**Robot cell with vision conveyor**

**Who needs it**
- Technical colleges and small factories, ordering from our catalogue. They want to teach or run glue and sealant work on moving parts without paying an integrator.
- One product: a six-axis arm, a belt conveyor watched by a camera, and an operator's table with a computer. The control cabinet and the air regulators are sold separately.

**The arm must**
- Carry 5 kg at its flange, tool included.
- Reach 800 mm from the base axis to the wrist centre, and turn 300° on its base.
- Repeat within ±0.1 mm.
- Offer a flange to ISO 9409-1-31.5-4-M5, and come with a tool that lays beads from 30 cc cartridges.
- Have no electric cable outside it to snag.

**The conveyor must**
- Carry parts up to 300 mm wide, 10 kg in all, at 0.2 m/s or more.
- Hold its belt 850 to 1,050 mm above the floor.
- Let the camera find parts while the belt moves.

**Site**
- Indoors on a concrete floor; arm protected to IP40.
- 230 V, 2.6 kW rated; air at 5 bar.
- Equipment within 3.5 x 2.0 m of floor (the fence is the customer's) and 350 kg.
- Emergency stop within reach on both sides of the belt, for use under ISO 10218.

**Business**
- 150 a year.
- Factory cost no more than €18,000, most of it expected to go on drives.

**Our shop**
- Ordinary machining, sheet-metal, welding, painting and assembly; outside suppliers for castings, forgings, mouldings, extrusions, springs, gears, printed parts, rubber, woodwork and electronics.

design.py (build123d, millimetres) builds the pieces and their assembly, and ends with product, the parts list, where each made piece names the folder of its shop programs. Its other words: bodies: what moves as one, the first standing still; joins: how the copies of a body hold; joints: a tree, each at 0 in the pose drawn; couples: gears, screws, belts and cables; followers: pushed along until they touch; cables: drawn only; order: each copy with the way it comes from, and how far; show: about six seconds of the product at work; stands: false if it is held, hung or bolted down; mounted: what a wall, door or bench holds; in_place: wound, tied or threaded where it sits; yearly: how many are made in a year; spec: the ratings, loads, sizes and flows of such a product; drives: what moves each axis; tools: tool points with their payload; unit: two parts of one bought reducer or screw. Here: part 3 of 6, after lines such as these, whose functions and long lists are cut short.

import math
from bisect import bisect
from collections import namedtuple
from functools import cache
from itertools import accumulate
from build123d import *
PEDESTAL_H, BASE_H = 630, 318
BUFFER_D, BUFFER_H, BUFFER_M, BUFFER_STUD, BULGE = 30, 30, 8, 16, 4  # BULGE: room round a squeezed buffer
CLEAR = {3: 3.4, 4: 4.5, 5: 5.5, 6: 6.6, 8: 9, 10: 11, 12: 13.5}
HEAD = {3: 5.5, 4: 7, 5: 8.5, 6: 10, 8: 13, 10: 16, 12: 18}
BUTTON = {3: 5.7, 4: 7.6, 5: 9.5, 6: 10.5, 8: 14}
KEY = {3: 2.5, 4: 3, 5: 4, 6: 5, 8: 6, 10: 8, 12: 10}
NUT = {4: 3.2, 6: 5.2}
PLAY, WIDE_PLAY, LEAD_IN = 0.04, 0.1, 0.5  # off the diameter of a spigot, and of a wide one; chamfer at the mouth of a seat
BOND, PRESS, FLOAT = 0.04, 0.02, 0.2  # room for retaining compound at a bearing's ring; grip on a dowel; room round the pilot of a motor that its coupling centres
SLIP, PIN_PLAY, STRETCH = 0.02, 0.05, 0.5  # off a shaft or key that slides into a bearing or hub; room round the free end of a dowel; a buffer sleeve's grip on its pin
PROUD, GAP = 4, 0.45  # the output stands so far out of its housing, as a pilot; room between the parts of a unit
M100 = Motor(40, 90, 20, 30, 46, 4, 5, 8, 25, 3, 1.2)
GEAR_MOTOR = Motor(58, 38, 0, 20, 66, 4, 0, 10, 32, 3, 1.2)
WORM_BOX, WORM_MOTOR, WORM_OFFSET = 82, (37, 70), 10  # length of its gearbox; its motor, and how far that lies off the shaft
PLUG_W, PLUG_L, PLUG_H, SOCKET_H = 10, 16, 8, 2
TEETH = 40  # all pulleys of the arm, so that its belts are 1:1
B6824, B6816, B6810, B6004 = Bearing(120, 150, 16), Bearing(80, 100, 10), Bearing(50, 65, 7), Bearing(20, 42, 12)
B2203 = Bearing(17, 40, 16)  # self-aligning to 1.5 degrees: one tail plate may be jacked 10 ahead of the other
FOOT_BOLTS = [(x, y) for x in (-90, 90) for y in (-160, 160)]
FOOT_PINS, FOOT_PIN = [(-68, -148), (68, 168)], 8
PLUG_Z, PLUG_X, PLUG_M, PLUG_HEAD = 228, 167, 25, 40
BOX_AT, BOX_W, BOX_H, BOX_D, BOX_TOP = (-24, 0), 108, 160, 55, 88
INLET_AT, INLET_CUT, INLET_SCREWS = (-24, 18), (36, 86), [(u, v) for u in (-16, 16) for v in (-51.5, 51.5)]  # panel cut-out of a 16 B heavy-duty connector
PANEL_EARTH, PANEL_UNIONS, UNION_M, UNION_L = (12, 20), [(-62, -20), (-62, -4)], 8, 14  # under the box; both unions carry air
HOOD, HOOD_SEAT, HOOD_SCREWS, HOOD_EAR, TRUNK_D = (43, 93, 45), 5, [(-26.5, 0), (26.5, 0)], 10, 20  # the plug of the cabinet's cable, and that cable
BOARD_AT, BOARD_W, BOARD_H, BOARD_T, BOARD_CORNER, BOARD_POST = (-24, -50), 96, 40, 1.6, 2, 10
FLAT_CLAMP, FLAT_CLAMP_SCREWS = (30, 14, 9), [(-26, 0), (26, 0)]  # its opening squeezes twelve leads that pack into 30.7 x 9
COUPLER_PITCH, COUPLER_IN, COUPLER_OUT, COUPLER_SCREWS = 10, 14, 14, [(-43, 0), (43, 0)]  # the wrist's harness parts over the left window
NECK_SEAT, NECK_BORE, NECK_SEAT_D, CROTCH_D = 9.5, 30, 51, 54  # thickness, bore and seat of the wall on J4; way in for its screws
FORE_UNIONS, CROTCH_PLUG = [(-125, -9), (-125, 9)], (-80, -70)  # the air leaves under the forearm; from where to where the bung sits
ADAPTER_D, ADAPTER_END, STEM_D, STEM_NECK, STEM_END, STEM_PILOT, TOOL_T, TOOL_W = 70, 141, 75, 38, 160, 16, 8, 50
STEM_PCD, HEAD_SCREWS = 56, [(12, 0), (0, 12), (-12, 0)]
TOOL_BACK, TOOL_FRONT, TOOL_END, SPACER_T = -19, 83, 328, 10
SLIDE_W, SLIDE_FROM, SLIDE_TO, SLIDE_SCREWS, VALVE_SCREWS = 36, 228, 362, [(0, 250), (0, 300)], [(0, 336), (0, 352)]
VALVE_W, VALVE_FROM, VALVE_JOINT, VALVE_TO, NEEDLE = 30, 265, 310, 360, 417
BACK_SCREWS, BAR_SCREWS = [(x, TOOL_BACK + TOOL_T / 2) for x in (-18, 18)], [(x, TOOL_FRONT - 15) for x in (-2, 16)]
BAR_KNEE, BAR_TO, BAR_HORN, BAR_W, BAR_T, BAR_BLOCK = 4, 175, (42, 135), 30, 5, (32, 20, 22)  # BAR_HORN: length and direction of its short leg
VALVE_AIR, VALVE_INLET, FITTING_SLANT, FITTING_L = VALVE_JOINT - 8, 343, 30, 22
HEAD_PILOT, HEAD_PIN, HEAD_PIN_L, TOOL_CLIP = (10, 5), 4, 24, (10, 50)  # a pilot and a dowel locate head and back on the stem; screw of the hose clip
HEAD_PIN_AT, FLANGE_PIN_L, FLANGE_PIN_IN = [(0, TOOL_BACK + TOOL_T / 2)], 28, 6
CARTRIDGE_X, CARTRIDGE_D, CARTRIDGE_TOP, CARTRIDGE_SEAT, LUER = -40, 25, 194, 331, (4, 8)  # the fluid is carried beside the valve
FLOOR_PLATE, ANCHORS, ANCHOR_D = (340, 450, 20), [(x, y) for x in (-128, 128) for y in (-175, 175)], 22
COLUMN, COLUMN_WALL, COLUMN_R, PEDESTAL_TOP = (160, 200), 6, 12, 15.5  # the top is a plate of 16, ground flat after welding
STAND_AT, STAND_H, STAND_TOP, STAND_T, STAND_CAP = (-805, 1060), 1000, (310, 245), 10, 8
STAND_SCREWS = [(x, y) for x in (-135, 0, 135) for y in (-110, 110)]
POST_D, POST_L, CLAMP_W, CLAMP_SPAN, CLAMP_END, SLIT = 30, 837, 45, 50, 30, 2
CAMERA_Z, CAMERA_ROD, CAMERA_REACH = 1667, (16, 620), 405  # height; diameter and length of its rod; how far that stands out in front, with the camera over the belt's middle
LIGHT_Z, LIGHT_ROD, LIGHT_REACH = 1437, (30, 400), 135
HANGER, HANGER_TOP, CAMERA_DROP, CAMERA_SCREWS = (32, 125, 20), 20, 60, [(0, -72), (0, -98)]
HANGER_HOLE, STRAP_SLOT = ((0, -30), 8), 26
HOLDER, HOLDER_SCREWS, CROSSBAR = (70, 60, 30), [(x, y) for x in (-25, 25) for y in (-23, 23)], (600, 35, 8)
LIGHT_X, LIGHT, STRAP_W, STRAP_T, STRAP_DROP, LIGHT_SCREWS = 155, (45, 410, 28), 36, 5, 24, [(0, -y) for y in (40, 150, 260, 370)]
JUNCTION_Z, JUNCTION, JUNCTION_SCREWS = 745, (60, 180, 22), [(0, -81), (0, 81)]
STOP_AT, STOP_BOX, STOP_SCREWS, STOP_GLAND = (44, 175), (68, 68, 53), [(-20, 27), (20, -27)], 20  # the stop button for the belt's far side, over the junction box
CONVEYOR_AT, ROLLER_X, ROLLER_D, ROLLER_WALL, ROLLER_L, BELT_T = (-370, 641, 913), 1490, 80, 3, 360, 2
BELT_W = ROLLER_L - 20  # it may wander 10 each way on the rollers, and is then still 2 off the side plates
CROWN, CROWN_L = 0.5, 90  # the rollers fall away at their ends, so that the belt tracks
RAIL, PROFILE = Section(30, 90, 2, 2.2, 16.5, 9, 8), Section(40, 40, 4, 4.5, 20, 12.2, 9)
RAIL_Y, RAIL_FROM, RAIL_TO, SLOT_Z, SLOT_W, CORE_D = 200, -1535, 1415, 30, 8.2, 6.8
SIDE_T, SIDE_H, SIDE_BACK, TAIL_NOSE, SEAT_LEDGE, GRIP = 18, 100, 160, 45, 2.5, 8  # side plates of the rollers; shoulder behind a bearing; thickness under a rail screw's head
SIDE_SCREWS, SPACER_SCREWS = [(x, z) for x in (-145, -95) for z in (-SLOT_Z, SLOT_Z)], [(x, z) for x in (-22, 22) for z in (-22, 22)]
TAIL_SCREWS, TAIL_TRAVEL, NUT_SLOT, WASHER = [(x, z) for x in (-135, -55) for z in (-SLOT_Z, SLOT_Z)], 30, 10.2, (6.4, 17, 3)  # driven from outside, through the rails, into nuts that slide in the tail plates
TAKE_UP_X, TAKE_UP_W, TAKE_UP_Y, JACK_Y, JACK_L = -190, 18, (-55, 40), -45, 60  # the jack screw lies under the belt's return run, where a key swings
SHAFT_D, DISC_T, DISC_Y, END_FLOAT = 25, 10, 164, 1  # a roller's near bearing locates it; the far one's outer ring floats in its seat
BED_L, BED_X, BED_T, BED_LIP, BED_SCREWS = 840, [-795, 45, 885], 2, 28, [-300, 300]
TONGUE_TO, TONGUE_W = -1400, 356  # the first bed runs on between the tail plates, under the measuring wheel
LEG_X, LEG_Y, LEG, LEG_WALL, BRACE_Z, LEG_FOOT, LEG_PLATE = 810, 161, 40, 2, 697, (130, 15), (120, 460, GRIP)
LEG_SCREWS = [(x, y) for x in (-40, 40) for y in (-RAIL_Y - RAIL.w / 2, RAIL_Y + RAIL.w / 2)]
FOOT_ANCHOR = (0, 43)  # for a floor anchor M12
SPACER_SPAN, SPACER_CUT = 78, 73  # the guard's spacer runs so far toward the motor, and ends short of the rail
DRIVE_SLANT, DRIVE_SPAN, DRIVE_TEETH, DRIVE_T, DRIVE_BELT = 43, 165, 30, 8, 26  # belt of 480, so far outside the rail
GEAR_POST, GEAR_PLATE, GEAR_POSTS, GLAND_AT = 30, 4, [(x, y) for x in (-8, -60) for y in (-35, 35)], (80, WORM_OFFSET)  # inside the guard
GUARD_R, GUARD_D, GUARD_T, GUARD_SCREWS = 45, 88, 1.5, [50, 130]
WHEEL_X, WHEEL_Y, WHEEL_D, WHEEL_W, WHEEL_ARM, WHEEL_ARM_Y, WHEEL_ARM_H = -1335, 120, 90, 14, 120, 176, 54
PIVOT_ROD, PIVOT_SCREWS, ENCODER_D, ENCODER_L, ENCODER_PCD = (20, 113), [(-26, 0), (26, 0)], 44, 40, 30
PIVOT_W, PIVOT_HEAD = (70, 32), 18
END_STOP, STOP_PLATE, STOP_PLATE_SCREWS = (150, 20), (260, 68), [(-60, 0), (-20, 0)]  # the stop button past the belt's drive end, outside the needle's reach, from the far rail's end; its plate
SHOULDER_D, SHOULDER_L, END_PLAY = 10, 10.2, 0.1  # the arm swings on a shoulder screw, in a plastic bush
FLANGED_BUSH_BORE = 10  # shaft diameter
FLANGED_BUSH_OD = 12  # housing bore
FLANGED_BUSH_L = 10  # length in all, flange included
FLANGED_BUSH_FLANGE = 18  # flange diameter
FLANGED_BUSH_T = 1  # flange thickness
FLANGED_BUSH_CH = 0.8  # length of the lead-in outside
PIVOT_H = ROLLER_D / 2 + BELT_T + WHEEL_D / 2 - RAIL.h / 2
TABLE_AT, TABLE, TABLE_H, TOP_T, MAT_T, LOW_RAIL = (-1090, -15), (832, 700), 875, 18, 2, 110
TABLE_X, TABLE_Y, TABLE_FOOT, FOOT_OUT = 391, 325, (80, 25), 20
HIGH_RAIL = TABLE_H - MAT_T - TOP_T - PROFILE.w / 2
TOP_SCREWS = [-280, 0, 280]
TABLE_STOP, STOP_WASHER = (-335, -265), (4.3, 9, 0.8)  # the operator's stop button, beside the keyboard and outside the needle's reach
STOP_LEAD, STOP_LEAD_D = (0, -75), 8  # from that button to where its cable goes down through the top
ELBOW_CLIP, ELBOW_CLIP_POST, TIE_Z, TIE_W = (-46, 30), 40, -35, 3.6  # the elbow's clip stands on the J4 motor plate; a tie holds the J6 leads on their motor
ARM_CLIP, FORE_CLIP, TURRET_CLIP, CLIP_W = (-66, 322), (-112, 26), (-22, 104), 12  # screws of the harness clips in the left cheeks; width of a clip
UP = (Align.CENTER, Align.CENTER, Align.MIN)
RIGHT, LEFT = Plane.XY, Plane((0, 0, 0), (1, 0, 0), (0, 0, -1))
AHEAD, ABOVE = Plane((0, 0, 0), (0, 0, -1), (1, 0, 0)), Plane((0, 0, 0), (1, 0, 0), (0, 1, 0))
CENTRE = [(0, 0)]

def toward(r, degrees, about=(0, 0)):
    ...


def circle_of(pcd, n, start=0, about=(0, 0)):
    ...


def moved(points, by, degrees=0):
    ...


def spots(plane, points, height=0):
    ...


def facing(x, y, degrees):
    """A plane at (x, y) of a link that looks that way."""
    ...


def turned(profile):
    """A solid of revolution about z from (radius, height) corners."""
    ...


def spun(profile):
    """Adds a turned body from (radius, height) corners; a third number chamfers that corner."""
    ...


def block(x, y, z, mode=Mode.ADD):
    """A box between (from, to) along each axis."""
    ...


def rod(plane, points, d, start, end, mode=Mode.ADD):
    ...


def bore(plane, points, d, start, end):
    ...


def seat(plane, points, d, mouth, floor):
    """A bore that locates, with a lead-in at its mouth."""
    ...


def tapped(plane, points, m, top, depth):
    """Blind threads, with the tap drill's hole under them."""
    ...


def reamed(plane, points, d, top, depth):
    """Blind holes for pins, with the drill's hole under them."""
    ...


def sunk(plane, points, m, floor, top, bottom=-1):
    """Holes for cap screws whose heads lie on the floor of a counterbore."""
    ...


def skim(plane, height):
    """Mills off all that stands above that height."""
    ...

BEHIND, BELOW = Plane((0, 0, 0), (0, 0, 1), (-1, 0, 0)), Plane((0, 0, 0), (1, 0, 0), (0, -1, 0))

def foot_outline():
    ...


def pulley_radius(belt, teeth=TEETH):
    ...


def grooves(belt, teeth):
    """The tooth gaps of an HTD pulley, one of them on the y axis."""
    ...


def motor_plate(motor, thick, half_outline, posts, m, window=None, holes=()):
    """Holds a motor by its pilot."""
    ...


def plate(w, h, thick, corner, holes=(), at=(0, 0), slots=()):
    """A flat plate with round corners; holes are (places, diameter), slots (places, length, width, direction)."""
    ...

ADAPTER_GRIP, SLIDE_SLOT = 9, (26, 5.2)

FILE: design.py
def make_tool_head():
    holes = [(HEAD_SCREWS, CLEAR[5]), (BACK_SCREWS, CLEAR[4]), ([*BAR_SCREWS, TOOL_CLIP], 5), (CENTRE, HEAD_PILOT[0]), (HEAD_PIN_AT, HEAD_PIN - PRESS)]
    return plate(TOOL_W, TOOL_FRONT - TOOL_BACK, TOOL_T, 2, holes, (0, (TOOL_FRONT + TOOL_BACK) / 2))


def make_tool_back():
    """y counts along the tool. Its slots set the needle's height, and guide the screws closely."""
    top = STEM_END + TOOL_T
    with BuildPart() as back:
        add(plate(TOOL_W, TOOL_END - top, TOOL_T, 1, at=(0, (TOOL_END + top) / 2), slots=[(SLIDE_SCREWS, *SLIDE_SLOT, 90)]))
        tapped(BELOW, [(x, TOOL_T / 2) for x, _ in BACK_SCREWS], 4, -top, 10)
        reamed(BELOW, [(0, TOOL_T / 2)], HEAD_PIN + PIN_PLAY, -top, TOOL_T + 1)
    return back.part


def make_valve_spacer():
    return plate(SLIDE_W, 90, SPACER_T, 2, [(SLIDE_SCREWS, CLEAR[5])], (0, (SLIDE_SCREWS[0][1] + SLIDE_SCREWS[1][1]) / 2))


def make_valve_slide():
    return plate(SLIDE_W, SLIDE_TO - SLIDE_FROM, TOOL_T, 2, [(SLIDE_SCREWS, 5), (VALVE_SCREWS, CLEAR[4])], (0, (SLIDE_FROM + SLIDE_TO) / 2))


BAR_Y, BAR_MIDDLE = BAR_SCREWS[0][1], (BAR_SCREWS[0][0] + BAR_SCREWS[1][0]) / 2


def make_bar_block():
    with BuildPart() as spacer:
        with Locations((BAR_MIDDLE, BAR_Y)):
            Box(*BAR_BLOCK, align=UP)
        bore(RIGHT, BAR_SCREWS, CLEAR[5], 0, BAR_BLOCK[2])
    return spacer.part


def make_accessory_bar():
    """Takes a hand camera or a sensor in its slot."""
    knee = (BAR_KNEE, BAR_Y)
    with BuildPart() as bar:
        with BuildSketch():
            for length, degrees in (BAR_TO - BAR_KNEE, 0), BAR_HORN:
                with Locations(toward(length / 2, degrees, knee)):
                    SlotCenterToCenter(length, BAR_W, rotation=degrees)
            with Locations((BAR_TO - 40, BAR_Y)):
                SlotCenterToCenter(80, CLEAR[5], mode=Mode.SUBTRACT)
        extrude(amount=BAR_T)
        bore(RIGHT, BAR_SCREWS, CLEAR[5], 0, BAR_T)
    return bar.part


# ================================================================ pedestal and camera stand
def box_tube(w, h, wall, corner, length):
    with BuildPart() as tube:
        with BuildSketch():
            RectangleRounded(w, h, corner)
            RectangleRounded(w - 2 * wall, h - 2 * wall, corner - wall, mode=Mode.SUBTRACT)
        extrude(amount=length)
    return tube.part


@cache
def make_floor_plate():
    return plate(*FLOOR_PLATE, 10, [(ANCHORS, ANCHOR_D), (CENTRE, 60)])  # the middle hole vents the column


def make_pedestal_column():
    return box_tube(*COLUMN, COLUMN_WALL, COLUMN_R, PEDESTAL_H - PEDESTAL_TOP - FLOOR_PLATE[2])


def make_pedestal_top():
    with BuildPart() as top:
        extrude(foot_outline(), PEDESTAL_TOP)
        bore(RIGHT, FOOT_BOLTS, 12, -1, PEDESTAL_TOP + 1)
        bore(RIGHT, FOOT_PINS, FOOT_PIN - PRESS, -1, PEDESTAL_TOP + 1)
    return top.part


STAND_COLUMN_L = STAND_H - STAND_T - STAND_CAP - FLOOR_PLATE[2]
COLUMN_BACK = Plane((0, COLUMN[1] / 2, JUNCTION_Z - FLOOR_PLATE[2]), (-1, 0, 0), (0, 1, 0))

def make_stand_column():
    with BuildPart() as column:
        add(box_tube(*COLUMN, COLUMN_WALL, COLUMN_R, STAND_COLUMN_L))
        bore(COLUMN_BACK, JUNCTION_SCREWS + moved(STOP_SCREWS, STOP_AT), 4, -COLUMN_WALL - 1, 1)
    return column.part


def make_stand_cap():
    return plate(*STAND_TOP, STAND_CAP, 6, [(STAND_SCREWS, 8), (CENTRE, 40)])


def make_stand_top():
    return plate(*STAND_TOP, STAND_T, 6, [(STAND_SCREWS, CLEAR[8]), (CENTRE, CLEAR[12])])


def post_blank():
    with BuildPart() as post:
        spun([(0, 0), (POST_D / 2, 0, LEAD_IN), (POST_D / 2, POST_L, 2), (0, POST_L)])
    return post.part


def make_camera_post():
    with BuildPart() as post:
        add(post_blank())
        tapped(LEFT, CENTRE, 12, 0, 28)
    return post.part


def round_bar(d, length):
    with BuildPart() as bar:
        Cylinder(d / 2, length, align=UP)
        chamfer(edges().filter_by(GeomType.CIRCLE), LEAD_IN)
    return bar.part


def make_camera_rod():
    with BuildPart() as bar:
        add(round_bar(*CAMERA_ROD))
        bore(ABOVE, [(0, 10 - CAMERA_ROD[1])], 6, -CAMERA_ROD[0], CAMERA_ROD[0])  # for the screw that keeps it from sliding out
    return bar.part


def make_light_rod():
    return round_bar(*LIGHT_ROD)


PINCH_X, PINCH_SEAT, CLAMP_BEVEL = (7.5 - CLAMP_END, CLAMP_SPAN + CLAMP_END - 7.5), 15, 3


def cross_clamp(d):
    """Grips the post along z and a rod along y, each by a slit and a pinch screw."""
    half = CLAMP_W / 2
    with BuildPart() as clamp:
        block((-CLAMP_END, CLAMP_SPAN + CLAMP_END), (-half, half), (-half, half))
        chamfer(edges().filter_by(Axis.X, reverse=True), CLAMP_BEVEL)
        for plane, axis, size, across, x in (RIGHT, 0, POST_D, BELOW, PINCH_X[0]), (BELOW, CLAMP_SPAN, d, RIGHT, PINCH_X[1]):
            bore(plane, [(axis, 0)], size + PLAY, -half, half)
            sunk(across, [(x, 0)], 6, PINCH_SEAT, half, 0)
            bore(across, [(x, 0)], 6, -half, 0)
        block((-CLAMP_END, 0), (-SLIT / 2, SLIT / 2), (-half, half), Mode.SUBTRACT)
        block((CLAMP_SPAN, CLAMP_SPAN + CLAMP_END), (-half, half), (-SLIT / 2, SLIT / 2), Mode.SUBTRACT)
    return clamp.part


def make_camera_clamp():
    return cross_clamp(CAMERA_ROD[0])


def make_light_clamp():
    return cross_clamp(LIGHT_ROD[0])


def make_camera_hanger():
    w, h, thick = HANGER
    with BuildPart() as hanger:
        block((-w / 2, w / 2), (HANGER_TOP - h, HANGER_TOP), (0, thick))
        bore(RIGHT, CENTRE, CAMERA_ROD[0] + PLAY, 0, thick)
        bore(RIGHT, CAMERA_SCREWS, CLEAR[3], 0, thick)
        bore(RIGHT, [HANGER_HOLE[0]], HANGER_HOLE[1], 0, thick)
        bore(ABOVE, [(0, -thick / 2)], 6, 0, HANGER_TOP)
    return hanger.part


def make_crossbar_holder():
    with BuildPart() as holder:
        Box(*HOLDER, align=UP)
        bore(RIGHT, CENTRE, LIGHT_ROD[0] + PLAY, 0, HOLDER[2])
        tapped(RIGHT, HOLDER_SCREWS, 5, HOLDER[2], 12)
        bore(ABOVE, [(0, -HOLDER[2] / 2)], 6, 0, HOLDER[1])
    return holder.part


def make_crossbar_cap():
    return plate(*HOLDER[:2], CROSSBAR[2], 3, [(HOLDER_SCREWS, CLEAR[5])])


def make_crossbar():
    return plate(*CROSSBAR, 12, slots=[([(-170, 0), (170, 0)], 230, CLEAR[6] + 1.4, 0)])


@cache
def make_light_strap():
    """A bent strip: its short leg stands on y = 0 round the crossbar's screw, and its long one carries a light toward -y."""
    with BuildPart() as strap:
        with BuildSketch(Plane.YZ):
            Polygon((0, CROSSBAR[1] / 2), (-STRAP_T, CROSSBAR[1] / 2), (-STRAP_T, STRAP_T - STRAP_DROP), (-LIGHT[1], STRAP_T - STRAP_DROP), (-LIGHT[1], -STRAP_DROP), (0, -STRAP_DROP), align=None)
            for corner, r in ((0, -STRAP_DROP), 2 * STRAP_T), ((-STRAP_T, STRAP_T - STRAP_DROP), STRAP_T):
                fillet(vertices().sort_by_distance(corner)[0], r)
        extrude(amount=STRAP_W / 2, both=True)
        bore(BELOW, CENTRE, CLEAR[6], -1, STRAP_T + 1)
        with BuildSketch(Plane.XY.offset(-STRAP_DROP)), Locations(*LIGHT_SCREWS):
            SlotOverall(STRAP_SLOT, CLEAR[5])
        extrude(amount=STRAP_T, mode=Mode.SUBTRACT)
    return strap.part


# ================================================================ slotted profiles
def slotted(s):
    """The section of an extrusion with T-slots of 8."""
    cells = [-SLOT_Z, SLOT_Z] if s.h > s.w else [0]
    half = [(SLOT_W / 2, 1), (SLOT_W / 2, -s.lip), (s.room / 2, -s.lip), (s.room / 2, (s.room - s.floor) / 2 - s.depth), (s.floor / 2, -s.depth)]
    with BuildSketch() as section:
        RectangleRounded(s.w, s.h, s.corner)
        with Locations(*(Pos(side * s.w / 2, y) * Rot(0, 0, -90 * side) for y in cells for side in (1, -1)), Pos(0, s.h / 2), Pos(0, -s.h / 2) * Rot(0, 0, 180)):
            Polygon(*half[::-1], *((-x, y) for x, y in half), align=None, mode=Mode.SUBTRACT)
        with Locations(*((0, y) for y in cells)):
            Circle(CORE_D / 2, mode=Mode.SUBTRACT)
        if s.h > s.w:
            RectangleRounded(s.w - 5, 36, 2, mode=Mode.SUBTRACT)
    return section.sketch


RAIL_HOLES = [(-ROLLER_X - x - RAIL_FROM, z) for x, z in TAIL_SCREWS]


@cache
def make_side_rail():
    with BuildPart() as rail:
        extrude(Plane.YZ * slotted(RAIL), RAIL_TO - RAIL_FROM)
        bore(BELOW, RAIL_HOLES, CLEAR[6], -RAIL.w / 2, RAIL.w / 2)
    return rail.part


# ================================================================ conveyor
def side_plate(nose, corner, bearing):
    """Carries a roller's bearing, inside the rail. z = 0 lies on the rail."""
    with BuildPart() as side:
        with BuildSketch():
            with Locations((-SIDE_BACK, 0)):
                Rectangle(SIDE_BACK + nose, SIDE_H, align=(Align.MIN, Align.CENTER))
            fillet(vertices().group_by(Axis.X)[-1], corner)
        extrude(amount=SIDE_T)
        bore(RIGHT, CENTRE, bearing.od - 2 * SEAT_LEDGE, -1, SIDE_T)
        seat(RIGHT, CENTRE, bearing.od + BOND, SIDE_T, SIDE_T - bearing.b)
    return side.part


@cache
def make_head_plate():
    with BuildPart() as head:
        add(side_plate(SIDE_H / 2, SIDE_H / 2 - 1, B6004))
        sunk(RIGHT, SIDE_SCREWS, 6, GRIP, SIDE_T)
        bore(RIGHT, SPACER_SCREWS, 6, -1, SIDE_T + 1)
    return head.part


@cache
def make_tail_plate():
    with BuildPart() as tail:
        add(side_plate(TAIL_NOSE, 12, B2203))
        for floor, span, width in (0, TAIL_TRAVEL, CLEAR[6]), (GRIP, TAIL_TRAVEL + 2, NUT_SLOT):  # the wider slot keeps the nut from turning
            with BuildSketch(Plane.XY.offset(floor)), Locations(*TAIL_SCREWS):
                SlotCenterToCenter(span, width)
            extrude(amount=SIDE_T, mode=Mode.SUBTRACT)
    return tail.part


TAKE_UP_SCREWS = [(0, -SLOT_Z), (0, SLOT_Z)]


@cache
def make_take_up_block():
    """Its jack screw pushes a tail plate out, to tension and track the belt.."""
    with BuildPart() as take_up:
        block((-TAKE_UP_W / 2, TAKE_UP_W / 2), TAKE_UP_Y, (0, SIDE_T))
        sunk(RIGHT, TAKE_UP_SCREWS, 6, GRIP, SIDE_T)
        bore(AHEAD, [(-SIDE_T / 2, JACK_Y)], 8, -TAKE_UP_W, TAKE_UP_W)
    return take_up.part


SHAFT_HALF, DRIVE_SIDE = RAIL_Y - SIDE_T, RAIL_Y + RAIL.w
SHAFT_END = DRIVE_SIDE + DRIVE_T + GEAR_POST - 2


def roller_shaft(end, bearing):
    """Its shoulders are chamfered down to the bearings' inner rings."""
    journal, r, far = (bearing.d - BOND) / 2, SHAFT_D / 2, END_FLOAT - SHAFT_HALF
    edge = max(r - bearing.d / 2 - SEAT_LEDGE, LEAD_IN)
    with BuildPart() as shaft:
        spun([(0, 2 - RAIL_Y), (journal, 2 - RAIL_Y, 1), (journal, far), (r, far, edge), (r, SHAFT_HALF, edge), (journal, SHAFT_HALF), (journal, end, 1), (0, end)])
    return shaft.part


def make_drive_shaft():
    with BuildPart() as shaft:
        add(roller_shaft(SHAFT_END, B6004))
        block((-10, 10), (B6004.d / 2 - 1, B6004.d), (SHAFT_END - 30, SHAFT_END), Mode.SUBTRACT)  # flat for the pulley's set screw
    return shaft.part


def make_tail_shaft():
    return roller_shaft(RAIL_Y - 2, B2203)


@cache
def make_roller_tube():
    r, half = ROLLER_D / 2, ROLLER_L / 2
    with BuildPart() as tube:
        spun([(r - ROLLER_WALL, -half), (r - CROWN, -half), (r, CROWN_L - half), (r, half - CROWN_L), (r - CROWN, half), (r - ROLLER_WALL, half)])
    return tube.part


@cache
def make_roller_disc():
    with BuildPart() as disc:
        rod(RIGHT, CENTRE, ROLLER_D - 2 * ROLLER_WALL - 0.2, 0, DISC_T)
        bore(RIGHT, CENTRE, SHAFT_D + 0.2, 0, DISC_T)
        bore(RIGHT, [(24, 0)], 8, 0, DISC_T)  # vent
    return disc.part


@cache
def make_slider_bed():
    """A pan that carries the belt and ties the rails together.."""
    top = ROLLER_D / 2
    with BuildPart() as bed:
        with BuildSketch(Plane.YZ):
            for inset, mode in (0, Mode.ADD), (BED_T, Mode.SUBTRACT):
                with Locations((0, top - BED_LIP)):
                    RectangleRounded(2 * (RAIL_Y - inset), 2 * (BED_LIP - inset), 2 * BED_T - inset, mode=mode)
            split(bisect_by=Plane.XZ.offset(BED_LIP - top), keep=Keep.BOTTOM)
        extrude(amount=BED_L / 2 - 0.5, both=True)
        bore(BELOW, [(x, SLOT_Z) for x in BED_SCREWS], CLEAR[6], -RAIL_Y - 1, RAIL_Y + 1)
    return bed.part


def make_tail_bed():
    with BuildPart() as bed:
        add(make_slider_bed())
        block((TONGUE_TO - BED_X[0], 1 - BED_L / 2), (-TONGUE_W / 2, TONGUE_W / 2), (ROLLER_D / 2 - BED_T, ROLLER_D / 2))
    return bed.part


LEG_L = CONVEYOR_AT[2] - RAIL.h / 2 - LEG_PLATE[2] - LEG_FOOT[1]


@cache
def make_conveyor_leg():
    return box_tube(LEG, LEG, LEG_WALL, 2 * LEG_WALL, LEG_L)


@cache
def make_leg_brace():
    return box_tube(LEG, LEG, LEG_WALL, 2 * LEG_WALL, 2 * LEG_Y - LEG)


@cache
def make_leg_foot():
    with BuildPart() as foot:
        rod(RIGHT, CENTRE, LEG_FOOT[0], 0, LEG_FOOT[1])
        bore(RIGHT, CENTRE, 16, 0, LEG_FOOT[1])  # vent
        bore(RIGHT, [FOOT_ANCHOR], CLEAR[12], 0, LEG_FOOT[1])
    return foot.part


@cache
def make_leg_plate():
    return plate(*LEG_PLATE, 8, [(LEG_SCREWS, CLEAR[6] + 0.4)])


DRIVE_HOLES, GEAR_POST_HOLES, GUARD_IN = moved(SPACER_SCREWS, (0, 0), -DRIVE_SLANT), moved(GEAR_POSTS, (DRIVE_SPAN, 0)), GUARD_R - GUARD_T


def obround(r, span=DRIVE_SPAN):
    with BuildSketch() as shape:
        with Locations((span / 2, 0)):
            SlotCenterToCenter(span, 2 * r)
    return shape.sketch


def make_drive_spacer():
    """Carries the guard on the head plate, beyond the rail's end. x runs from the roller to the motor."""
    with BuildPart() as spacer:
        extrude(obround(GUARD_R, SPACER_SPAN), RAIL.w)
        skim(facing(*toward(SPACER_CUT, -DRIVE_SLANT), -DRIVE_SLANT), 0)
        for places, d in (CENTRE, B6004.d + 5), (DRIVE_HOLES, CLEAR[6]), ([GLAND_AT], 20):
            bore(RIGHT, places, d, -1, RAIL.w + 1)
    return spacer.part


def make_guard_plate():
    """The back of the guard, which carries the drive. x runs from the roller to the motor.."""
    with BuildPart() as part:
        extrude(obround(GUARD_IN - 0.15), DRIVE_T)
        for places, d in (DRIVE_HOLES, CLEAR[6]), (CENTRE, B6004.d + 10), (GEAR_POST_HOLES, 4), ([GLAND_AT], 12):
            bore(RIGHT, places, d, 0, DRIVE_T)
        for side, way in (ABOVE, -1), (BELOW, 1):
            tapped(side, [(x, way * DRIVE_T / 2) for x in GUARD_SCREWS], 4, GUARD_IN - 0.15, 10)
    return part.part


def make_gear_motor_plate():
    return motor_plate(GEAR_MOTOR._replace(m=CLEAR[4]), GEAR_PLATE, [(29, 27), (2, 41), (-69, 41)], GEAR_POSTS, 4)


def make_guard_wall():
    with BuildPart() as wall:
        extrude(obround(GUARD_R) - obround(GUARD_IN), GUARD_D - GUARD_T)
        bore(BELOW, [(x, DRIVE_T / 2) for x in GUARD_SCREWS], CLEAR[4], -GUARD_R - 1, GUARD_R + 1)
    return wall.part


def make_guard_lid():
    with BuildPart() as lid:
        extrude(obround(GUARD_R), GUARD_T)
    return lid.part


def make_pivot_block():
    """Stands on the far rail; y is up, and z runs along the pivot."""
    with BuildPart() as post:
        with BuildSketch(Plane.XY.offset(-RAIL.w / 2)):
            Rectangle(PIVOT_W[0], GRIP, align=(Align.CENTER, Align.MIN))
            Rectangle(PIVOT_W[1], PIVOT_H + PIVOT_HEAD, align=(Align.CENTER, Align.MIN))
            fillet(vertices().filter_by_position(Axis.Y, 1, GRIP + 1).filter_by_position(Axis.X, -17, 17), 4)
        extrude(amount=RAIL.w)
        bore(RIGHT, [(0, PIVOT_H)], PIVOT_ROD[0] + PLAY, -RAIL.w, RAIL.w)
        bore(ABOVE, PIVOT_SCREWS, CLEAR[6], -1, GRIP + 1)
        bore(ABOVE, CENTRE, 6, PIVOT_H, PIVOT_H + PIVOT_HEAD + 1)
    return post.part


def make_pivot_rod():
    with BuildPart() as bar:
        add(round_bar(*PIVOT_ROD))
        tapped(LEFT, CENTRE, 8, 0, 16)
    return bar.part


def make_wheel_arm():
    """Trails freely: its weight and the encoder's hold the wheel on the belt with 3.5 N."""
    with BuildPart() as arm:
        with BuildSketch():
            with Locations((-22, 0)):
                Rectangle(WHEEL_ARM + 22 + WHEEL_ARM_H / 2, WHEEL_ARM_H, align=(Align.MIN, Align.CENTER))
            fillet(vertices().group_by(Axis.X)[0], 6)
            fillet(vertices().group_by(Axis.X)[-1], WHEEL_ARM_H / 2 - 1)
        extrude(amount=TOOL_T)
        bore(RIGHT, CENTRE, FLANGED_BUSH_OD - PRESS, 0, TOOL_T)
        bore(RIGHT, [(WHEEL_ARM, 0)], 20.2, 0, TOOL_T)
        bore(RIGHT, circle_of(ENCODER_PCD, 3, 0, (WHEEL_ARM, 0)), CLEAR[3], 0, TOOL_T)
    return arm.part


def make_stop_plate():
    """Lies on the far rail's end, beside the head plate, and carries a stop button past the belt."""
    middle = END_STOP[0] + (STOP_BOX[0] - STOP_PLATE[0]) / 2, END_STOP[1]
    return plate(*STOP_PLATE, GRIP, 5, [(STOP_PLATE_SCREWS, CLEAR[6]), (moved(STOP_SCREWS, END_STOP, -90), 4)], middle)


# ================================================================ table: rails are held by a screw in each end, whose head sits in the leg's slot
@cache
def make_table_leg():
    with BuildPart() as leg:
        extrude(Pos(0, 0, TABLE_FOOT[1]) * slotted(PROFILE), HIGH_RAIL + PROFILE.w / 2 - TABLE_FOOT[1])
        for plane in BELOW, Plane.YZ:  # ways of the key to those screws
            bore(plane, [(0, LOW_RAIL), (0, HIGH_RAIL)], 7, -PROFILE.w, PROFILE.w)
        bore(RIGHT, CENTRE, 8, 0, TABLE_FOOT[1] + 20)
    return leg.part


def table_rail(span):
    half = span - PROFILE.w / 2
    with BuildPart() as rail:
        extrude(Plane.YZ * slotted(PROFILE), half, both=True)
        for end in AHEAD, BEHIND:
            bore(end, CENTRE, 8, half - 20, half)
    return rail.part


TOP_SCREW_Z = PROFILE.depth - PROFILE.w / 2


@cache
def make_long_table_rail():
    with BuildPart() as rail:
        add(table_rail(TABLE_X))
        with Locations(*spots(LEFT, [(x, 0) for x in TOP_SCREWS], -TOP_SCREW_Z)):
            add(turned([(0, 0), (4, 0), (2.25, -1.75), (2.25, -PROFILE.w), (0, -PROFILE.w)]), mode=Mode.SUBTRACT)
    return rail.part


@cache
def make_short_table_rail():
    return table_rail(TABLE_Y)


@cache
def make_table_foot():
    with BuildPart() as foot:
        with Locations((FOOT_OUT, FOOT_OUT)):
            Box(TABLE_FOOT[0], TABLE_FOOT[0], TABLE_FOOT[1], align=UP)
        sunk(LEFT, CENTRE, 8, -10, 0, -TABLE_FOOT[1] - 1)
    return foot.part


TOP_HOLES = [(x, y) for x in TOP_SCREWS for y in (-TABLE_Y, TABLE_Y)]
STOP_HOLES = [(moved(places, TABLE_STOP, 180), d) for places, d in ((STOP_SCREWS, CLEAR[4]), ([STOP_LEAD], STOP_LEAD_D))]


def make_table_top():
    with BuildPart() as top:
        add(plate(*TABLE, TOP_T, 3, STOP_HOLES))
        bore(RIGHT, TOP_HOLES, 2.8, 0, TOP_T)
    return top.part


def make_table_mat():
    """An antistatic mat."""
    return plate(*TABLE, MAT_T, 3, STOP_HOLES)


# ================================================================ bought parts
def hexagon(flats, start, end, mode=Mode.ADD):
    extrude(Face(Wire.make_polygon([(x, y, start) for x, y in circle_of(flats / math.cos(math.pi / 6), 6)])), end - start, (0, 0, 1), mode=mode)


@cache
def make_cap_screw(m, length):
    with BuildPart() as screw:
        spun([(0, -length), (m / 2, -length, 0.1 * m), (m / 2, 0), (HEAD[m] / 2, 0), (HEAD[m] / 2, m, 0.1 * m), (0, m)])
        hexagon(KEY[m], 0.45 * m, m, Mode.SUBTRACT)
    return screw.part


@cache
def make_button_screw(m, length):
    with BuildPart() as screw:
        spun([(0, -length), (m / 2, -length, 0.1 * m), (m / 2, 0), (BUTTON[m] / 2, 0), (BUTTON[m] / 2, 0.1 * m), (0.38 * BUTTON[m], 0.37 * m), (0.42 * m, 0.55 * m), (0, 0.55 * m)])
        hexagon(0.64 * m, 0.2 * m, m, Mode.SUBTRACT)
    return screw.part


@cache
def make_set_screw(m, length):
    with BuildPart() as screw:
        spun([(0, -length), (m / 2, -length, 0.12 * m), (m / 2, 0), (0, 0)])
        hexagon(m / 2, -m / 2, 0, Mode.SUBTRACT)
    return screw.part


@cache
def make_wood_screw():
    with BuildPart() as screw:
        spun([(0, -40), (0.15, -40), (2, -35.2), (2, -2), (4, 0), (0, 0)])
    return screw.part


def make_shoulder_screw():
    """ISO 7379; its shoulder stands on z = 0."""
    r = (SHOULDER_D - PLAY) / 2
    with BuildPart() as screw:
        spun([(0, -13), (4, -13, 0.6), (4, -2.8), (3.1, -2.8), (3.1, 0), (r, 0), (r, SHOULDER_L), (8, SHOULDER_L), (8, SHOULDER_L + 7, 0.7), (0, SHOULDER_L + 7)])
        hexagon(5, SHOULDER_L + 3, SHOULDER_L + 7, Mode.SUBTRACT)
    return screw.part


def make_flanged_bush_bush():
    with BuildPart() as bush:
        with Locations((0, 0, FLANGED_BUSH_T - FLANGED_BUSH_L)):
            Cylinder(FLANGED_BUSH_OD / 2, FLANGED_BUSH_L, align=(Align.CENTER, Align.CENTER, Align.MIN))
        chamfer(bush.edges().filter_by(GeomType.CIRCLE).sort_by(Axis.Z)[0], FLANGED_BUSH_CH, FLANGED_BUSH_CH * math.tan(math.radians(30)), reference=bush.faces().filter_by(GeomType.CYLINDER)[0])
        Cylinder(FLANGED_BUSH_FLANGE / 2, FLANGED_BUSH_T, align=(Align.CENTER, Align.CENTER, Align.MIN))
        Cylinder(FLANGED_BUSH_BORE / 2, 3 * FLANGED_BUSH_L, mode=Mode.SUBTRACT)
        rims = bush.edges().filter_by(GeomType.CIRCLE)
        chamfer(rims.group_by(Axis.Z)[-1].sort_by(SortBy.RADIUS)[0], 0.3 * FLANGED_BUSH_T)
        fillet(rims.group_by(Axis.Z)[-1].sort_by(SortBy.RADIUS)[-1], 0.2 * FLANGED_BUSH_T)
    return bush.part


@cache
def make_nut(m):
    with BuildPart() as nut:
        hexagon(HEAD[m], 0, NUT[m])
        bore(RIGHT, CENTRE, m, 0, m)
    return nut.part


@cache
def make_dowel(d, length):
    with BuildPart() as pin:
        spun([(0, 0), (d / 2, 0, 0.1 * d), (d / 2, length, 0.1 * d), (0, length)])
    return pin.part


@cache
def make_standoff(m, length):
    stud = m + 4
    with BuildPart() as post:
        hexagon(HEAD[m], 0, length)
        rod(RIGHT, CENTRE, m, -stud, 0)
        bore(RIGHT, CENTRE, m, length - stud - 1, length)
    return post.part


@cache
def make_clinch_standoff():
    with BuildPart() as post:
        spun([(1.5, 0), (2.1, 0), (2.1, BOARD_POST), (1.5, BOARD_POST)])
    return post.part


@cache
def make_slot_nut():
    """z = 0 is the rail's face."""
    with BuildPart() as nut:
        with BuildSketch(Plane.YZ.offset(-8)):
            half = [(3.9, -0.7), (3.9, -RAIL.lip), (7.75, -RAIL.lip), (7.75, -4.6), (4.5, -7.8)]
            Polygon(*half[::-1], *((-x, y) for x, y in half), align=None)
        extrude(amount=16)
        bore(RIGHT, CENTRE, 6, -9, 0)
    return nut.part


def ring(inside, outside, width):
    with BuildPart() as part:
        spun([(inside / 2, 0, 0.3), (outside / 2, 0, 0.3), (outside / 2, width, 0.3), (inside / 2, width, 0.3)])
    return part.part


@cache
def make_sleeve(inside, outside, width):
    return ring(inside, outside, width)


@cache
def make_washer(size):
    return ring(*size)


@cache
def make_stop_buffer():
    """Solid polyurethane on a steel disc, which stands on z = 0 and carries the stud."""
    with BuildPart() as buffer:
        spun([(0, -BUFFER_STUD), (BUFFER_M / 2, -BUFFER_STUD, 0.8), (BUFFER_M / 2, 0), (BUFFER_D / 2, 0), (BUFFER_D / 2, BUFFER_H, 1), (0, BUFFER_H)])
    return buffer.part


def race(b):
    return {B6004: 27, B2203: 23}.get(b, (b.d + b.od) / 2)


def ball_track(b, play, mode):
    """The balls keep a floating ring in place."""
    with Locations((0, 0, b.b / 2)):
        if b is B2203:
            r = 0.42 * b.od + play
            rise = math.degrees(math.asin((b.b / 2 - 2 * (not play)) / r))
            Sphere(r, -rise, rise, mode=mode)
        else:
            Torus(race(b) / 2, (b.od - b.d) / 8 + play, mode=mode)


@cache
def make_inner_ring(b):
    with BuildPart() as inner:
        add(ring(b.d, race(b), b.b))
        ball_track(b, 0, Mode.ADD)
        bore(RIGHT, CENTRE, b.d, 0, b.b)
    return inner.part


@cache
def make_outer_ring(b):
    with BuildPart() as outer:
        add(ring(race(b) + 0.5, b.od, b.b))
        ball_track(b, 0.1, Mode.SUBTRACT)
    return outer.part


def input_end(unit):
    return unit.face + 1 - unit.length


@cache
def make_reducer_housing(u):
    """Circular spline and outer ring of the crossed-roller bearing."""
    top, body, well = u.face - PROUD, (u.body - PLAY) / 2, u.face - 16 - GAP
    with BuildPart() as housing:
        spun([(u.shaft / 2 + GAP, -u.depth), (body, -u.depth, LEAD_IN), (body, 0), (u.od / 2, 0), (u.od / 2, u.flange), (body, u.flange), (body, top, LEAD_IN),
              (u.out_d / 2 + GAP, top), (u.out_d / 2 + GAP, well), (u.shaft / 2 + GAP, well)])
        bore(RIGHT, circle_of(u.pcd, u.n), CLEAR[u.m], -1, u.flange + 1)
    return housing.part


@cache
def make_reducer_output(u):
    """Flexspline and inner ring of the crossed-roller bearing."""
    with BuildPart() as output:
        spun([(u.shaft / 2 + GAP, u.face - 16), ((u.out_d - PLAY) / 2, u.face - 16), ((u.out_d - PLAY) / 2, u.face, 0.3), (u.shaft / 2 + GAP, u.face)])
        bore(RIGHT, circle_of(u.out_pcd, u.out_n), u.out_m, u.face - 2 * u.out_m, u.face)
    return output.part


@cache
def make_wave_generator(u):
    end, collar = input_end(u), (u.in_d - PLAY) / 2
    with BuildPart() as shaft:
        spun([(u.bore / 2, end), (collar, end, 0.3), (collar, -u.depth - GAP), (u.shaft / 2, -u.depth - GAP), (u.shaft / 2, u.face + 1), (u.bore / 2, u.face + 1)])
        bore(RIGHT, circle_of(u.in_pcd, 6), u.in_m, end, end + 5)
    return shaft.part


def motor_body(m, start, end):
    """A length of square motor body, fluted at the corners for the screws."""
    flute = HEAD[m.m] / 2 + 1
    with BuildSketch(Plane.XY.offset(start)) as section:
        Rectangle(m.frame, m.frame)
        with Locations(*circle_of(m.pcd + 2 * math.sqrt(2) * (20 - flute), 4, 45)):
            RectangleRounded(40, 40, flute, mode=Mode.SUBTRACT)
    extrude(section.sketch, end - start)


def stack(m):
    """Where the stator, the brake and the encoder of a servo motor end."""
    return -round(0.78 * m.length - m.cap), m.cap - m.length, -m.length


def sockets(m):
    """Where the power plug and the encoder plug sit, on the motor's +y side."""
    stator, brake, encoder = stack(m)
    return [Pos(x, m.frame / 2 + SOCKET_H, z) for x, z in ((-6, (stator + brake) / 2), (6, (brake + encoder) / 2))]


def keyed_tongue(at, mode=Mode.ADD):
    """The tongue of a plug, with one corner cut so that it goes in one way only."""
    extrude(at * Face(Wire.make_polygon([(-3, 0, -5), (3, 0, -5), (3, 0, 3), (1, 0, 5), (-3, 0, 5)])), 4, (0, -1, 0), mode=mode)


def round_tongue(at, mode=Mode.ADD):
    """The tongue of an encoder plug, keyed by a flat. It is too wide for a power socket, and a power plug too long for its own."""
    with BuildSketch(at * BELOW.location) as section:
        Circle(4)
        with Locations((0, 4)):
            Rectangle(8, 2, mode=Mode.SUBTRACT)
    extrude(section.sketch, 4, mode=mode)


@cache
def make_motor_plug():
    with BuildPart() as plug:
        block((-PLUG_W / 2, PLUG_W / 2), (0, PLUG_H), (-PLUG_L / 2, PLUG_L / 2))
        fillet(edges().filter_by(Axis.Z).group_by(Axis.Y)[-1], 3)
        keyed_tongue(Pos())
    return plug.part


@cache
def make_encoder_plug():
    with BuildPart() as plug:
        rod(ABOVE, CENTRE, PLUG_W, 0, PLUG_H)
        rod(RIGHT, [(0, PLUG_H / 2)], 6, -PLUG_L / 2, PLUG_L / 2)
        round_tongue(Pos())
    return plug.part


def make_cable_tie():
    """Round the J6 motor and its two leads."""
    half = M100.frame / 2
    with BuildPart() as tie:
        with BuildSketch():
            corners = [(half - 8, -half), (half, 8 - half), (half, half - 8), (half - 8, half), (8, half + 5)]
            Polygon(*corners, *((-x, y) for x, y in corners[::-1]), align=None)
            offset(amount=1.2)
            Polygon(*corners, *((-x, y) for x, y in corners[::-1]), align=None, mode=Mode.SUBTRACT)
        extrude(amount=TIE_W / 2, both=True)
        block((half + 1, half + 5), (-3, 3), (-3, 3))
    return tie.part


@cache
def make_motor_stator(m):
    end = stack(m)[0]
    with BuildPart() as stator:
        add(Pos(0, 0, -m.ear) * plate(m.frame, m.frame, m.ear, 0.08 * m.frame, [(circle_of(m.pcd, 4, 45), CLEAR[m.m])]))
        motor_body(m, end, -m.ear)
        rod(RIGHT, CENTRE, m.pilot - PLAY, 0, 2.5)
        bore(RIGHT, CENTRE, m.shaft + 0.1, end, 3)
        bore(RIGHT, CENTRE, 0.55 * m.frame + 1, end + 4, -m.ear - 2)
    return stator.part


def keyed_shaft(m, start):
    """A motor's shaft, with a lead-in and a round-ended key."""
    r = (m.shaft - SLIP) / 2
    spun([(0, start), (r, start), (r, m.reach, LEAD_IN), (0, m.reach)])
    with BuildSketch(Plane.YZ) as key:
        with Locations((0, 0.7 * m.reach - 1)):
            SlotOverall(0.6 * m.reach - 2, m.key - SLIP, rotation=90)
    extrude(key.sketch, m.shaft / 2 + m.key_top)


@cache
def make_motor_rotor(m):
    end = stack(m)[0]
    with BuildPart() as rotor:
        keyed_shaft(m, 3 - m.length + m.cap / 2)
        rod(RIGHT, CENTRE, 0.55 * m.frame, end + 4.5, -m.ear - 2.5)
    return rotor.part


def make_gear_motor():
    """A worm gearbox with its motor behind it, along -x."""
    m, (d, length), back = GEAR_MOTOR, WORM_MOTOR, WORM_BOX - GEAR_MOTOR.frame / 2
    with BuildPart() as motor:
        add(Pos(0, 0, -m.length) * plate(WORM_BOX, m.frame, m.length, 6, at=(WORM_BOX / 2 - back, 0)))
        rod(BEHIND, [(-m.length / 2, -WORM_OFFSET)], d, back - 6, back + length)
        rod(RIGHT, CENTRE, m.pilot - PLAY, 0, 2.5)
        bore(RIGHT, CENTRE, m.shaft + 0.1, 2 - m.length, 3)
        bore(RIGHT, circle_of(m.pcd, 4, 45), m.m, -8, 0)
    return motor.part


def make_gear_motor_shaft():
    with BuildPart() as shaft:
        keyed_shaft(GEAR_MOTOR, 2.1 - GEAR_MOTOR.length)
    return shaft.part


@cache
def make_motor_brake(m):
    stator, brake, _ = stack(m)
    with BuildPart() as part:
        motor_body(m, brake, stator)
        bore(RIGHT, CENTRE, m.shaft + 1, brake, stator)
        with Locations(sockets(m)[0] * Pos(0, -SOCKET_H, 0)):
            Box(PLUG_W, 2 * SOCKET_H, PLUG_L)
        keyed_tongue(sockets(m)[0], Mode.SUBTRACT)
    return part.part


@cache
def make_motor_encoder(m):
    _, brake, end = stack(m)
    with BuildPart() as part:
        motor_body(m, end, brake)
        bore(RIGHT, CENTRE, m.shaft + 1, end + 4, brake)
        rod(Plane(sockets(m)[1] * BELOW.location), CENTRE, PLUG_W + 1, 0, 2 * SOCKET_H)
        round_tongue(sockets(m)[1], Mode.SUBTRACT)
    return part.part


def pulley_middle(belt):
    return belt.hub_l + belt.rim_t + belt.face / 2


@cache
def make_flanged_pulley(belt, teeth, hole, key=0, key_top=0):
    r, low = pulley_radius(belt, teeth), belt.hub_l + belt.rim_t
    high = low + belt.face
    with BuildPart() as pulley:
        spun([(hole / 2, 0), (belt.hub / 2, 0), (belt.hub / 2, belt.hub_l), (r + belt.rim, belt.hub_l), (r + belt.rim, low), (r, low), (r, high),
              (r + belt.rim, high), (r + belt.rim, high + belt.rim_t), (hole / 2, high + belt.rim_t)])
        extrude(Pos(0, 0, low) * grooves(belt, teeth), belt.face, mode=Mode.SUBTRACT)
        bore(ABOVE, [(0, -belt.hub_l / 2)], 4, 0, belt.hub / 2 + 1)
        if key:
            block((0, hole / 2 + key_top + 0.2), (-key / 2, key / 2), (0, high + belt.rim_t), Mode.SUBTRACT)
    return pulley.part


def make_motor_pulley(belt, m, teeth=TEETH):
    return make_flanged_pulley(belt, teeth, m.shaft, m.key, m.key_top)


def make_toothed_belt(belt, span, teeth=TEETH):
    """Round two equal pulleys, at x = 0 and x = span."""
    r, wrap = pulley_radius(belt, teeth), teeth * belt.pitch / 2

    def inside(s, depth):
        half, s = divmod(s % (2 * (span + wrap)), span + wrap)
        x, y = (s - span / 2, depth - r) if s < span else toward(r - depth, 180 * (s - span) / wrap - 90, (span / 2, 0))
        return (span / 2 - x, -y) if half else (span / 2 + x, y)

    tooth = [(-0.28, -0.01), (-0.12, 0.88), (0.12, 0.88), (0.28, -0.01)]
    with BuildPart() as band:
        with BuildSketch():
            add(obround(r + belt.land + belt.back, span))
            Polygon(*(inside((k + s) * belt.pitch, d * belt.depth) for k in range(round(2 * (span + wrap) / belt.pitch)) for s, d in tooth), align=None, mode=Mode.SUBTRACT)
        extrude(amount=belt.width / 2, both=True)
    return band.part


def make_conveyor_belt():
    with BuildPart() as belt:
        extrude(obround(ROLLER_D / 2 + BELT_T, 2 * ROLLER_X) - obround(ROLLER_D / 2, 2 * ROLLER_X), BELT_W / 2, both=True)
    return belt.part


def clip_centre(d):
    """From a P-clip's screw to the middle of its bundle, which runs along y."""
    return d / 2 + 5.5, 0, d / 2 + 2.3


@cache
def make_harness_clip(d):
    x, _, z = clip_centre(d)
    with BuildPart() as clip:
        block((-CLIP_W / 2, x), (-CLIP_W / 2, CLIP_W / 2), (0, 2))
        rod(BELOW, [(x, z)], d + 4.4, -CLIP_W / 2, CLIP_W / 2)
        bore(BELOW, [(x, z)], d, -CLIP_W, CLIP_W)
        bore(RIGHT, CENTRE, 5.3, -1, 2)
        bore(RIGHT, CENTRE, 9.5, 2, d + 5)
    return clip.part


def make_flat_clamp():
    """Holds two layers of leads, which run along y, down on a plate."""
    w, length, h = FLAT_CLAMP
    with BuildPart() as clamp:
        add(plate(2 * FLAT_CLAMP_SCREWS[1][0] + 10, length, 2, 2, [(FLAT_CLAMP_SCREWS, CLEAR[4])]))
        block((-w / 2 - 2, w / 2 + 2), (-length / 2, length / 2), (0, h + 2))
        block((-w / 2, w / 2), (-length, length), (0, h), Mode.SUBTRACT)
    return clamp.part


COUPLER_PORTS = [COUPLER_PITCH * (k - 3.5) for k in range(8)]


def make_arm_coupler():
    """A row of feed-through sockets across the window, drawn with their plugs on. x runs toward the elbow."""
    with BuildPart() as coupler:
        add(plate(2 * COUPLER_SCREWS[1][0] + 10, 14, 2, 3, [(COUPLER_SCREWS, CLEAR[4])]))
        block((-7, 7), (-4 * COUPLER_PITCH, 4 * COUPLER_PITCH), (-4, 2))
        rod(RIGHT, [(0, y) for y in COUPLER_PORTS], 8, -COUPLER_IN, 0)
        for y in COUPLER_PORTS:
            block((-6, 8), (y - 4, y + 4), (2, COUPLER_OUT))
    return coupler.part


def make_blanking_plug():
    with BuildPart() as plug:
        spun([(0, -12), (PLUG_M / 2, -12, 1), (PLUG_M / 2, 0), (PLUG_HEAD / 2, 0), (PLUG_HEAD / 2, 7, 2), (0, 7)])
        hexagon(10, 1, 7, Mode.SUBTRACT)
    return plug.part


@cache
def make_hole_plug(d):
    with BuildPart() as plug:
        spun([(0, -5), (d / 2 + 0.3, -5, 0.5), (d / 2 + 0.3, 0), (d / 2 + 1.5, 0), (d / 2 + 1.5, 1, 0.5), (0, 1)])
    return plug.part

def make_bung():
    back, front = CROTCH_PLUG
    with BuildPart() as bung:
        spun([(0, back), (CROTCH_D / 2 + 1, back, 1), (CROTCH_D / 2 + 1, front, 1), (0, front)])
    return bung.part


HOSE_D, LUG_T, LUG_L = 3, 1, 16


@cache
def make_union():
    r = UNION_M / 2
    with BuildPart() as union:
        spun([(HOSE_D / 2, -UNION_L), (r - 1, -UNION_L), (r - 1, -6), (r, -6, 0.5), (r, 0), (HOSE_D / 2, 0)])
        hexagon(10, 0, 4)
        bore(RIGHT, CENTRE, HOSE_D, 0, 4)
    return union.part


ELBOW_H, ELBOW_L = 5, 12


@cache
def make_elbow_union():
    """Its outlet swivels, and lies along x."""
    r = UNION_M / 2
    with BuildPart() as union:
        spun([(0, -UNION_L), (r - 1, -UNION_L), (r - 1, -6), (r, -6, 0.5), (r, 0), (r, ELBOW_H + 3.5, 1), (0, ELBOW_H + 3.5)])
        hexagon(10, 0, 2)
        rod(AHEAD, [(-ELBOW_H, 0)], 5.6, 0, ELBOW_L)
        bore(RIGHT, CENTRE, HOSE_D, -UNION_L, ELBOW_H + 2)
        bore(AHEAD, [(-ELBOW_H, 0)], HOSE_D - 0.2, 0, ELBOW_L)
    return union.part


@cache
def make_earth_lug(m):
    """Its barrel lies along x."""
    with BuildPart() as lug:
        rod(RIGHT, CENTRE, 2 * m, 0, LUG_T)
        block((0, LUG_L), (-2, 2), (0, LUG_T))
        rod(AHEAD, [(-2.2, 0)], 4.2, LUG_L - 7, LUG_L)
        bore(RIGHT, CENTRE, m + 0.3, 0, LUG_T)
    return lug.part


def make_gland():
    with BuildPart() as gland:
        spun([(0, -8), (6, -8), (6, 5.5), (8.35, 5.5), (8.35, 16), (6, 22), (0, 22)])
        hexagon(15, 0, 3.5)
        bore(RIGHT, CENTRE, 6.5, -8, 22)
    return gland.part


@cache
def make_return_tape():
    return plate(LEG_PLATE[0], ROLLER_L, 1, 2)


INLET_BACK = 16


SHROUD, SHROUD_H = (HOOD[0] - 4, HOOD[1] - 4), 14


def make_inlet():
    """Its shroud centres the plug's hood, and its ears take the hood's locking screws."""
    w, h = INLET_CUT
    with BuildPart() as inlet:
        add(plate(HOOD[0], 113, HOOD_SEAT, 4, [(INLET_SCREWS, CLEAR[4])]))
        add(plate(*SHROUD, SHROUD_H, 3))
        block((HOOD_SCREWS[0][0], HOOD_SCREWS[1][0]), (-4, 4), (0, HOOD_SEAT))
        rod(RIGHT, HOOD_SCREWS, 9, 0, HOOD_EAR)
        block((1 - w / 2, w / 2 - 1), (1 - h / 2, h / 2 - 1), (-INLET_BACK, 0))
        block((-w / 2, w / 2), (-h / 2, h / 2), (3, SHROUD_H + 1), Mode.SUBTRACT)
        block((-w / 2, 3 - w / 2), (10, 14), (3, SHROUD_H - 1))  # key
        bore(RIGHT, [(x, 9 * k - 31.5) for x in (-10, 0, 10) for k in range(8)], 2.5, -5, 4)
        bore(RIGHT, HOOD_SCREWS, 4, 0, HOOD_EAR)
    return inlet.part


def make_robot_plug():
    """A closed metal hood with a side gland, drawn with the first length of the cabinet's cable.."""
    w, h, high = HOOD
    axis = [(0, HOOD_SEAT + high / 2)]
    with BuildPart() as plug:
        add(Pos(0, 0, HOOD_SEAT) * plate(w, h, high, 5))
        fillet(edges().group_by(Axis.Z)[-1], 3)
        add(Pos(0, 0, HOOD_EAR) * plate(2 * HOOD_SCREWS[1][0] + 9, 9, 5, 4, [(HOOD_SCREWS, CLEAR[4])]))
        rod(BELOW, axis, TRUNK_D + 10, h / 2, h / 2 + 8)
        rod(BELOW, axis, TRUNK_D + 7, h / 2, h / 2 + 26)
        rod(BELOW, axis, TRUNK_D, h / 2, INLET_AT[1] + BOX_H / 2 - 1)
        add(plate(SHROUD[0] + 0.2, SHROUD[1] + 0.2, SHROUD_H + 0.5, 3), mode=Mode.SUBTRACT)
    return plug.part


PACK_END, PACK_SOCKET_Z = 29, 4.5


def battery_tongue(mode=Mode.ADD):
    corners = [(-3, -2), (3, -2), (3, 0.5), (1.5, 2), (-3, 2)]
    extrude(Face(Wire.make_polygon([(x, PACK_END, PACK_SOCKET_Z + z) for x, z in corners])), 3, (0, -1, 0), mode=mode)


def make_battery_pack():
    """Its socket comes out with the door."""
    with BuildPart() as pack:
        block((-16, 16), (-PACK_END, PACK_END), (0, 9))
        rod(BELOW, [(-7.5, 9), (7.5, 9)], 14.4, -25, 25)
        battery_tongue(Mode.SUBTRACT)
    return pack.part


def make_battery_plug():
    with BuildPart() as plug:
        block((-5, 5), (PACK_END, PACK_END + 10), (1, 9))
        battery_tongue()
    return plug.part


# the vent of the valve's closing spring, and the push-in fitting for the air that opens it
VALVE_FITTINGS = [Plane((0, VALVE_W / 2 - 2, z), (1, 0, 0), (0, *toward(1, -FITTING_SLANT))) for z in (VALVE_FROM + 8, VALVE_AIR)]


def make_valve_actuator():
    with BuildPart() as valve:
        add(Pos(0, 0, VALVE_FROM) * plate(VALVE_W, VALVE_W, VALVE_JOINT - VALVE_FROM, 3))
        for fitting in VALVE_FITTINGS:
            rod(fitting, CENTRE, 6, 0, FITTING_L / 2)
            rod(fitting, CENTRE, 10, FITTING_L / 2, FITTING_L)
            bore(fitting, CENTRE, HOSE_D, 4, FITTING_L)
        block((CARTRIDGE_X, 0), (-6, 6), (VALVE_AIR - 6, VALVE_AIR + 2))  # holder of the cartridge
        rod(RIGHT, [(CARTRIDGE_X, 0)], CARTRIDGE_D + 5, VALVE_AIR - 6, VALVE_AIR + 2)
        bore(RIGHT, [(CARTRIDGE_X, 0)], CARTRIDGE_D + 0.2, VALVE_FROM, VALVE_JOINT)
        bore(RIGHT, CENTRE, 6.1, VALVE_FROM, VALVE_JOINT)
    return valve.part


def make_cartridge():
    """Air cap, barrel and luer tip.."""
    r, top, tip = CARTRIDGE_D / 2, CARTRIDGE_TOP, CARTRIDGE_SEAT + LUER[1]
    with BuildPart() as cartridge:
        spun([(HOSE_D / 2, top), (4, top), (4, top + 10), (r + 1.5, top + 10, 1), (r + 1.5, top + 18), (r, top + 18), (r, CARTRIDGE_SEAT - 12), (4.5, CARTRIDGE_SEAT - 4), (4.5, CARTRIDGE_SEAT),
              (LUER[0] / 2, CARTRIDGE_SEAT), (LUER[0] / 2, tip, 0.3), (1.2, tip), (1.2, CARTRIDGE_SEAT - 5), (r - 1.3, CARTRIDGE_SEAT - 13), (r - 1.3, top + 14), (HOSE_D / 2, top + 14)])
    return cartridge.part


def make_valve_body():
    """Stroke adjuster, stem, fluid body and needle."""
    with BuildPart() as valve:
        add(Pos(0, 0, VALVE_JOINT) * plate(VALVE_W, VALVE_W, VALVE_TO - VALVE_JOINT, 3))
        spun([(0, VALVE_FROM - 62), (7, VALVE_FROM - 62, 2), (7, VALVE_FROM - 40), (5.5, VALVE_FROM - 40), (5.5, VALVE_FROM - 14), (8, VALVE_FROM - 14), (8, VALVE_FROM), (3, VALVE_FROM), (3, VALVE_TO),
              (7, VALVE_TO), (7, VALVE_TO + 12), (4.5, VALVE_TO + 12), (4, VALVE_TO + 28), (0.8, NEEDLE), (0, NEEDLE)])
        rod(BEHIND, [(VALVE_INLET, 0)], 8, VALVE_W / 2, -CARTRIDGE_X)  # inlet elbow with a luer lock
        rod(RIGHT, [(CARTRIDGE_X, 0)], 10, CARTRIDGE_SEAT, VALVE_INLET + 5)
        bore(RIGHT, [(CARTRIDGE_X, 0)], LUER[0], CARTRIDGE_SEAT, VALVE_INLET + 2)
        bore(BEHIND, [(VALVE_INLET, 0)], 3, 6, -CARTRIDGE_X)
        bore(BELOW, VALVE_SCREWS, 4, VALVE_W / 2 - 9, VALVE_W)
    return valve.part


CAMERA_W, CAMERA_L, LENS_D, LENS_L = 29, 55, 34, 58
CAMERA_PLUGS = [(-6.5, 12), (7.5, 9)]  # place and diameter: Ethernet with supply; trigger and exposure signal


def make_camera():
    """It looks along -y, with its back on z = 0."""
    with BuildPart() as camera:
        block((-CAMERA_W / 2, CAMERA_W / 2), (-CAMERA_DROP - CAMERA_L, -CAMERA_DROP), (0, CAMERA_W))
        fillet(edges().filter_by(Axis.Y), 2)
        for x, d in CAMERA_PLUGS:
            rod(ABOVE, [(x, -CAMERA_W / 2)], d, -CAMERA_DROP, 8 - CAMERA_DROP)
        bore(BELOW, [(0, CAMERA_W / 2)], 25.4, CAMERA_DROP + CAMERA_L - 5, CAMERA_DROP + CAMERA_L)  # C-mount
        bore(RIGHT, CAMERA_SCREWS, 3, 0, 6)
    return camera.part


def make_lens():
    r = LENS_D / 2
    with BuildPart() as lens:
        spun([(0, -4), (12.7, -4), (12.7, 0), (r - 2, 0), (r - 2, 10), (r, 10), (r, 24), (r - 1.5, 24), (r - 1.5, 30), (r, 30), (r, LENS_L), (r - 3, LENS_L), (r - 3, LENS_L - 4), (0, LENS_L - 4)])
    return lens.part


@cache
def make_light_housing():
    w, length, h = LIGHT
    with BuildPart() as housing:
        block((-w / 2, w / 2), (-length - 2, -2), (-h, 0))
        block((3 - w / 2, w / 2 - 3), (4 - length, -8), (-h, 3 - h), Mode.SUBTRACT)
        bore(RIGHT, LIGHT_SCREWS, 5, -7, 0)
    return housing.part


@cache
def make_light_diffuser():
    w, length, h = LIGHT
    with BuildPart() as pane:
        block((3 - w / 2, w / 2 - 3), (4 - length, -8), (-h, 3 - h))
    return pane.part


JUNCTION_PORTS = [(x, y) for y in (60, 30, 0, -30, -60) for x in (-14, 14)]
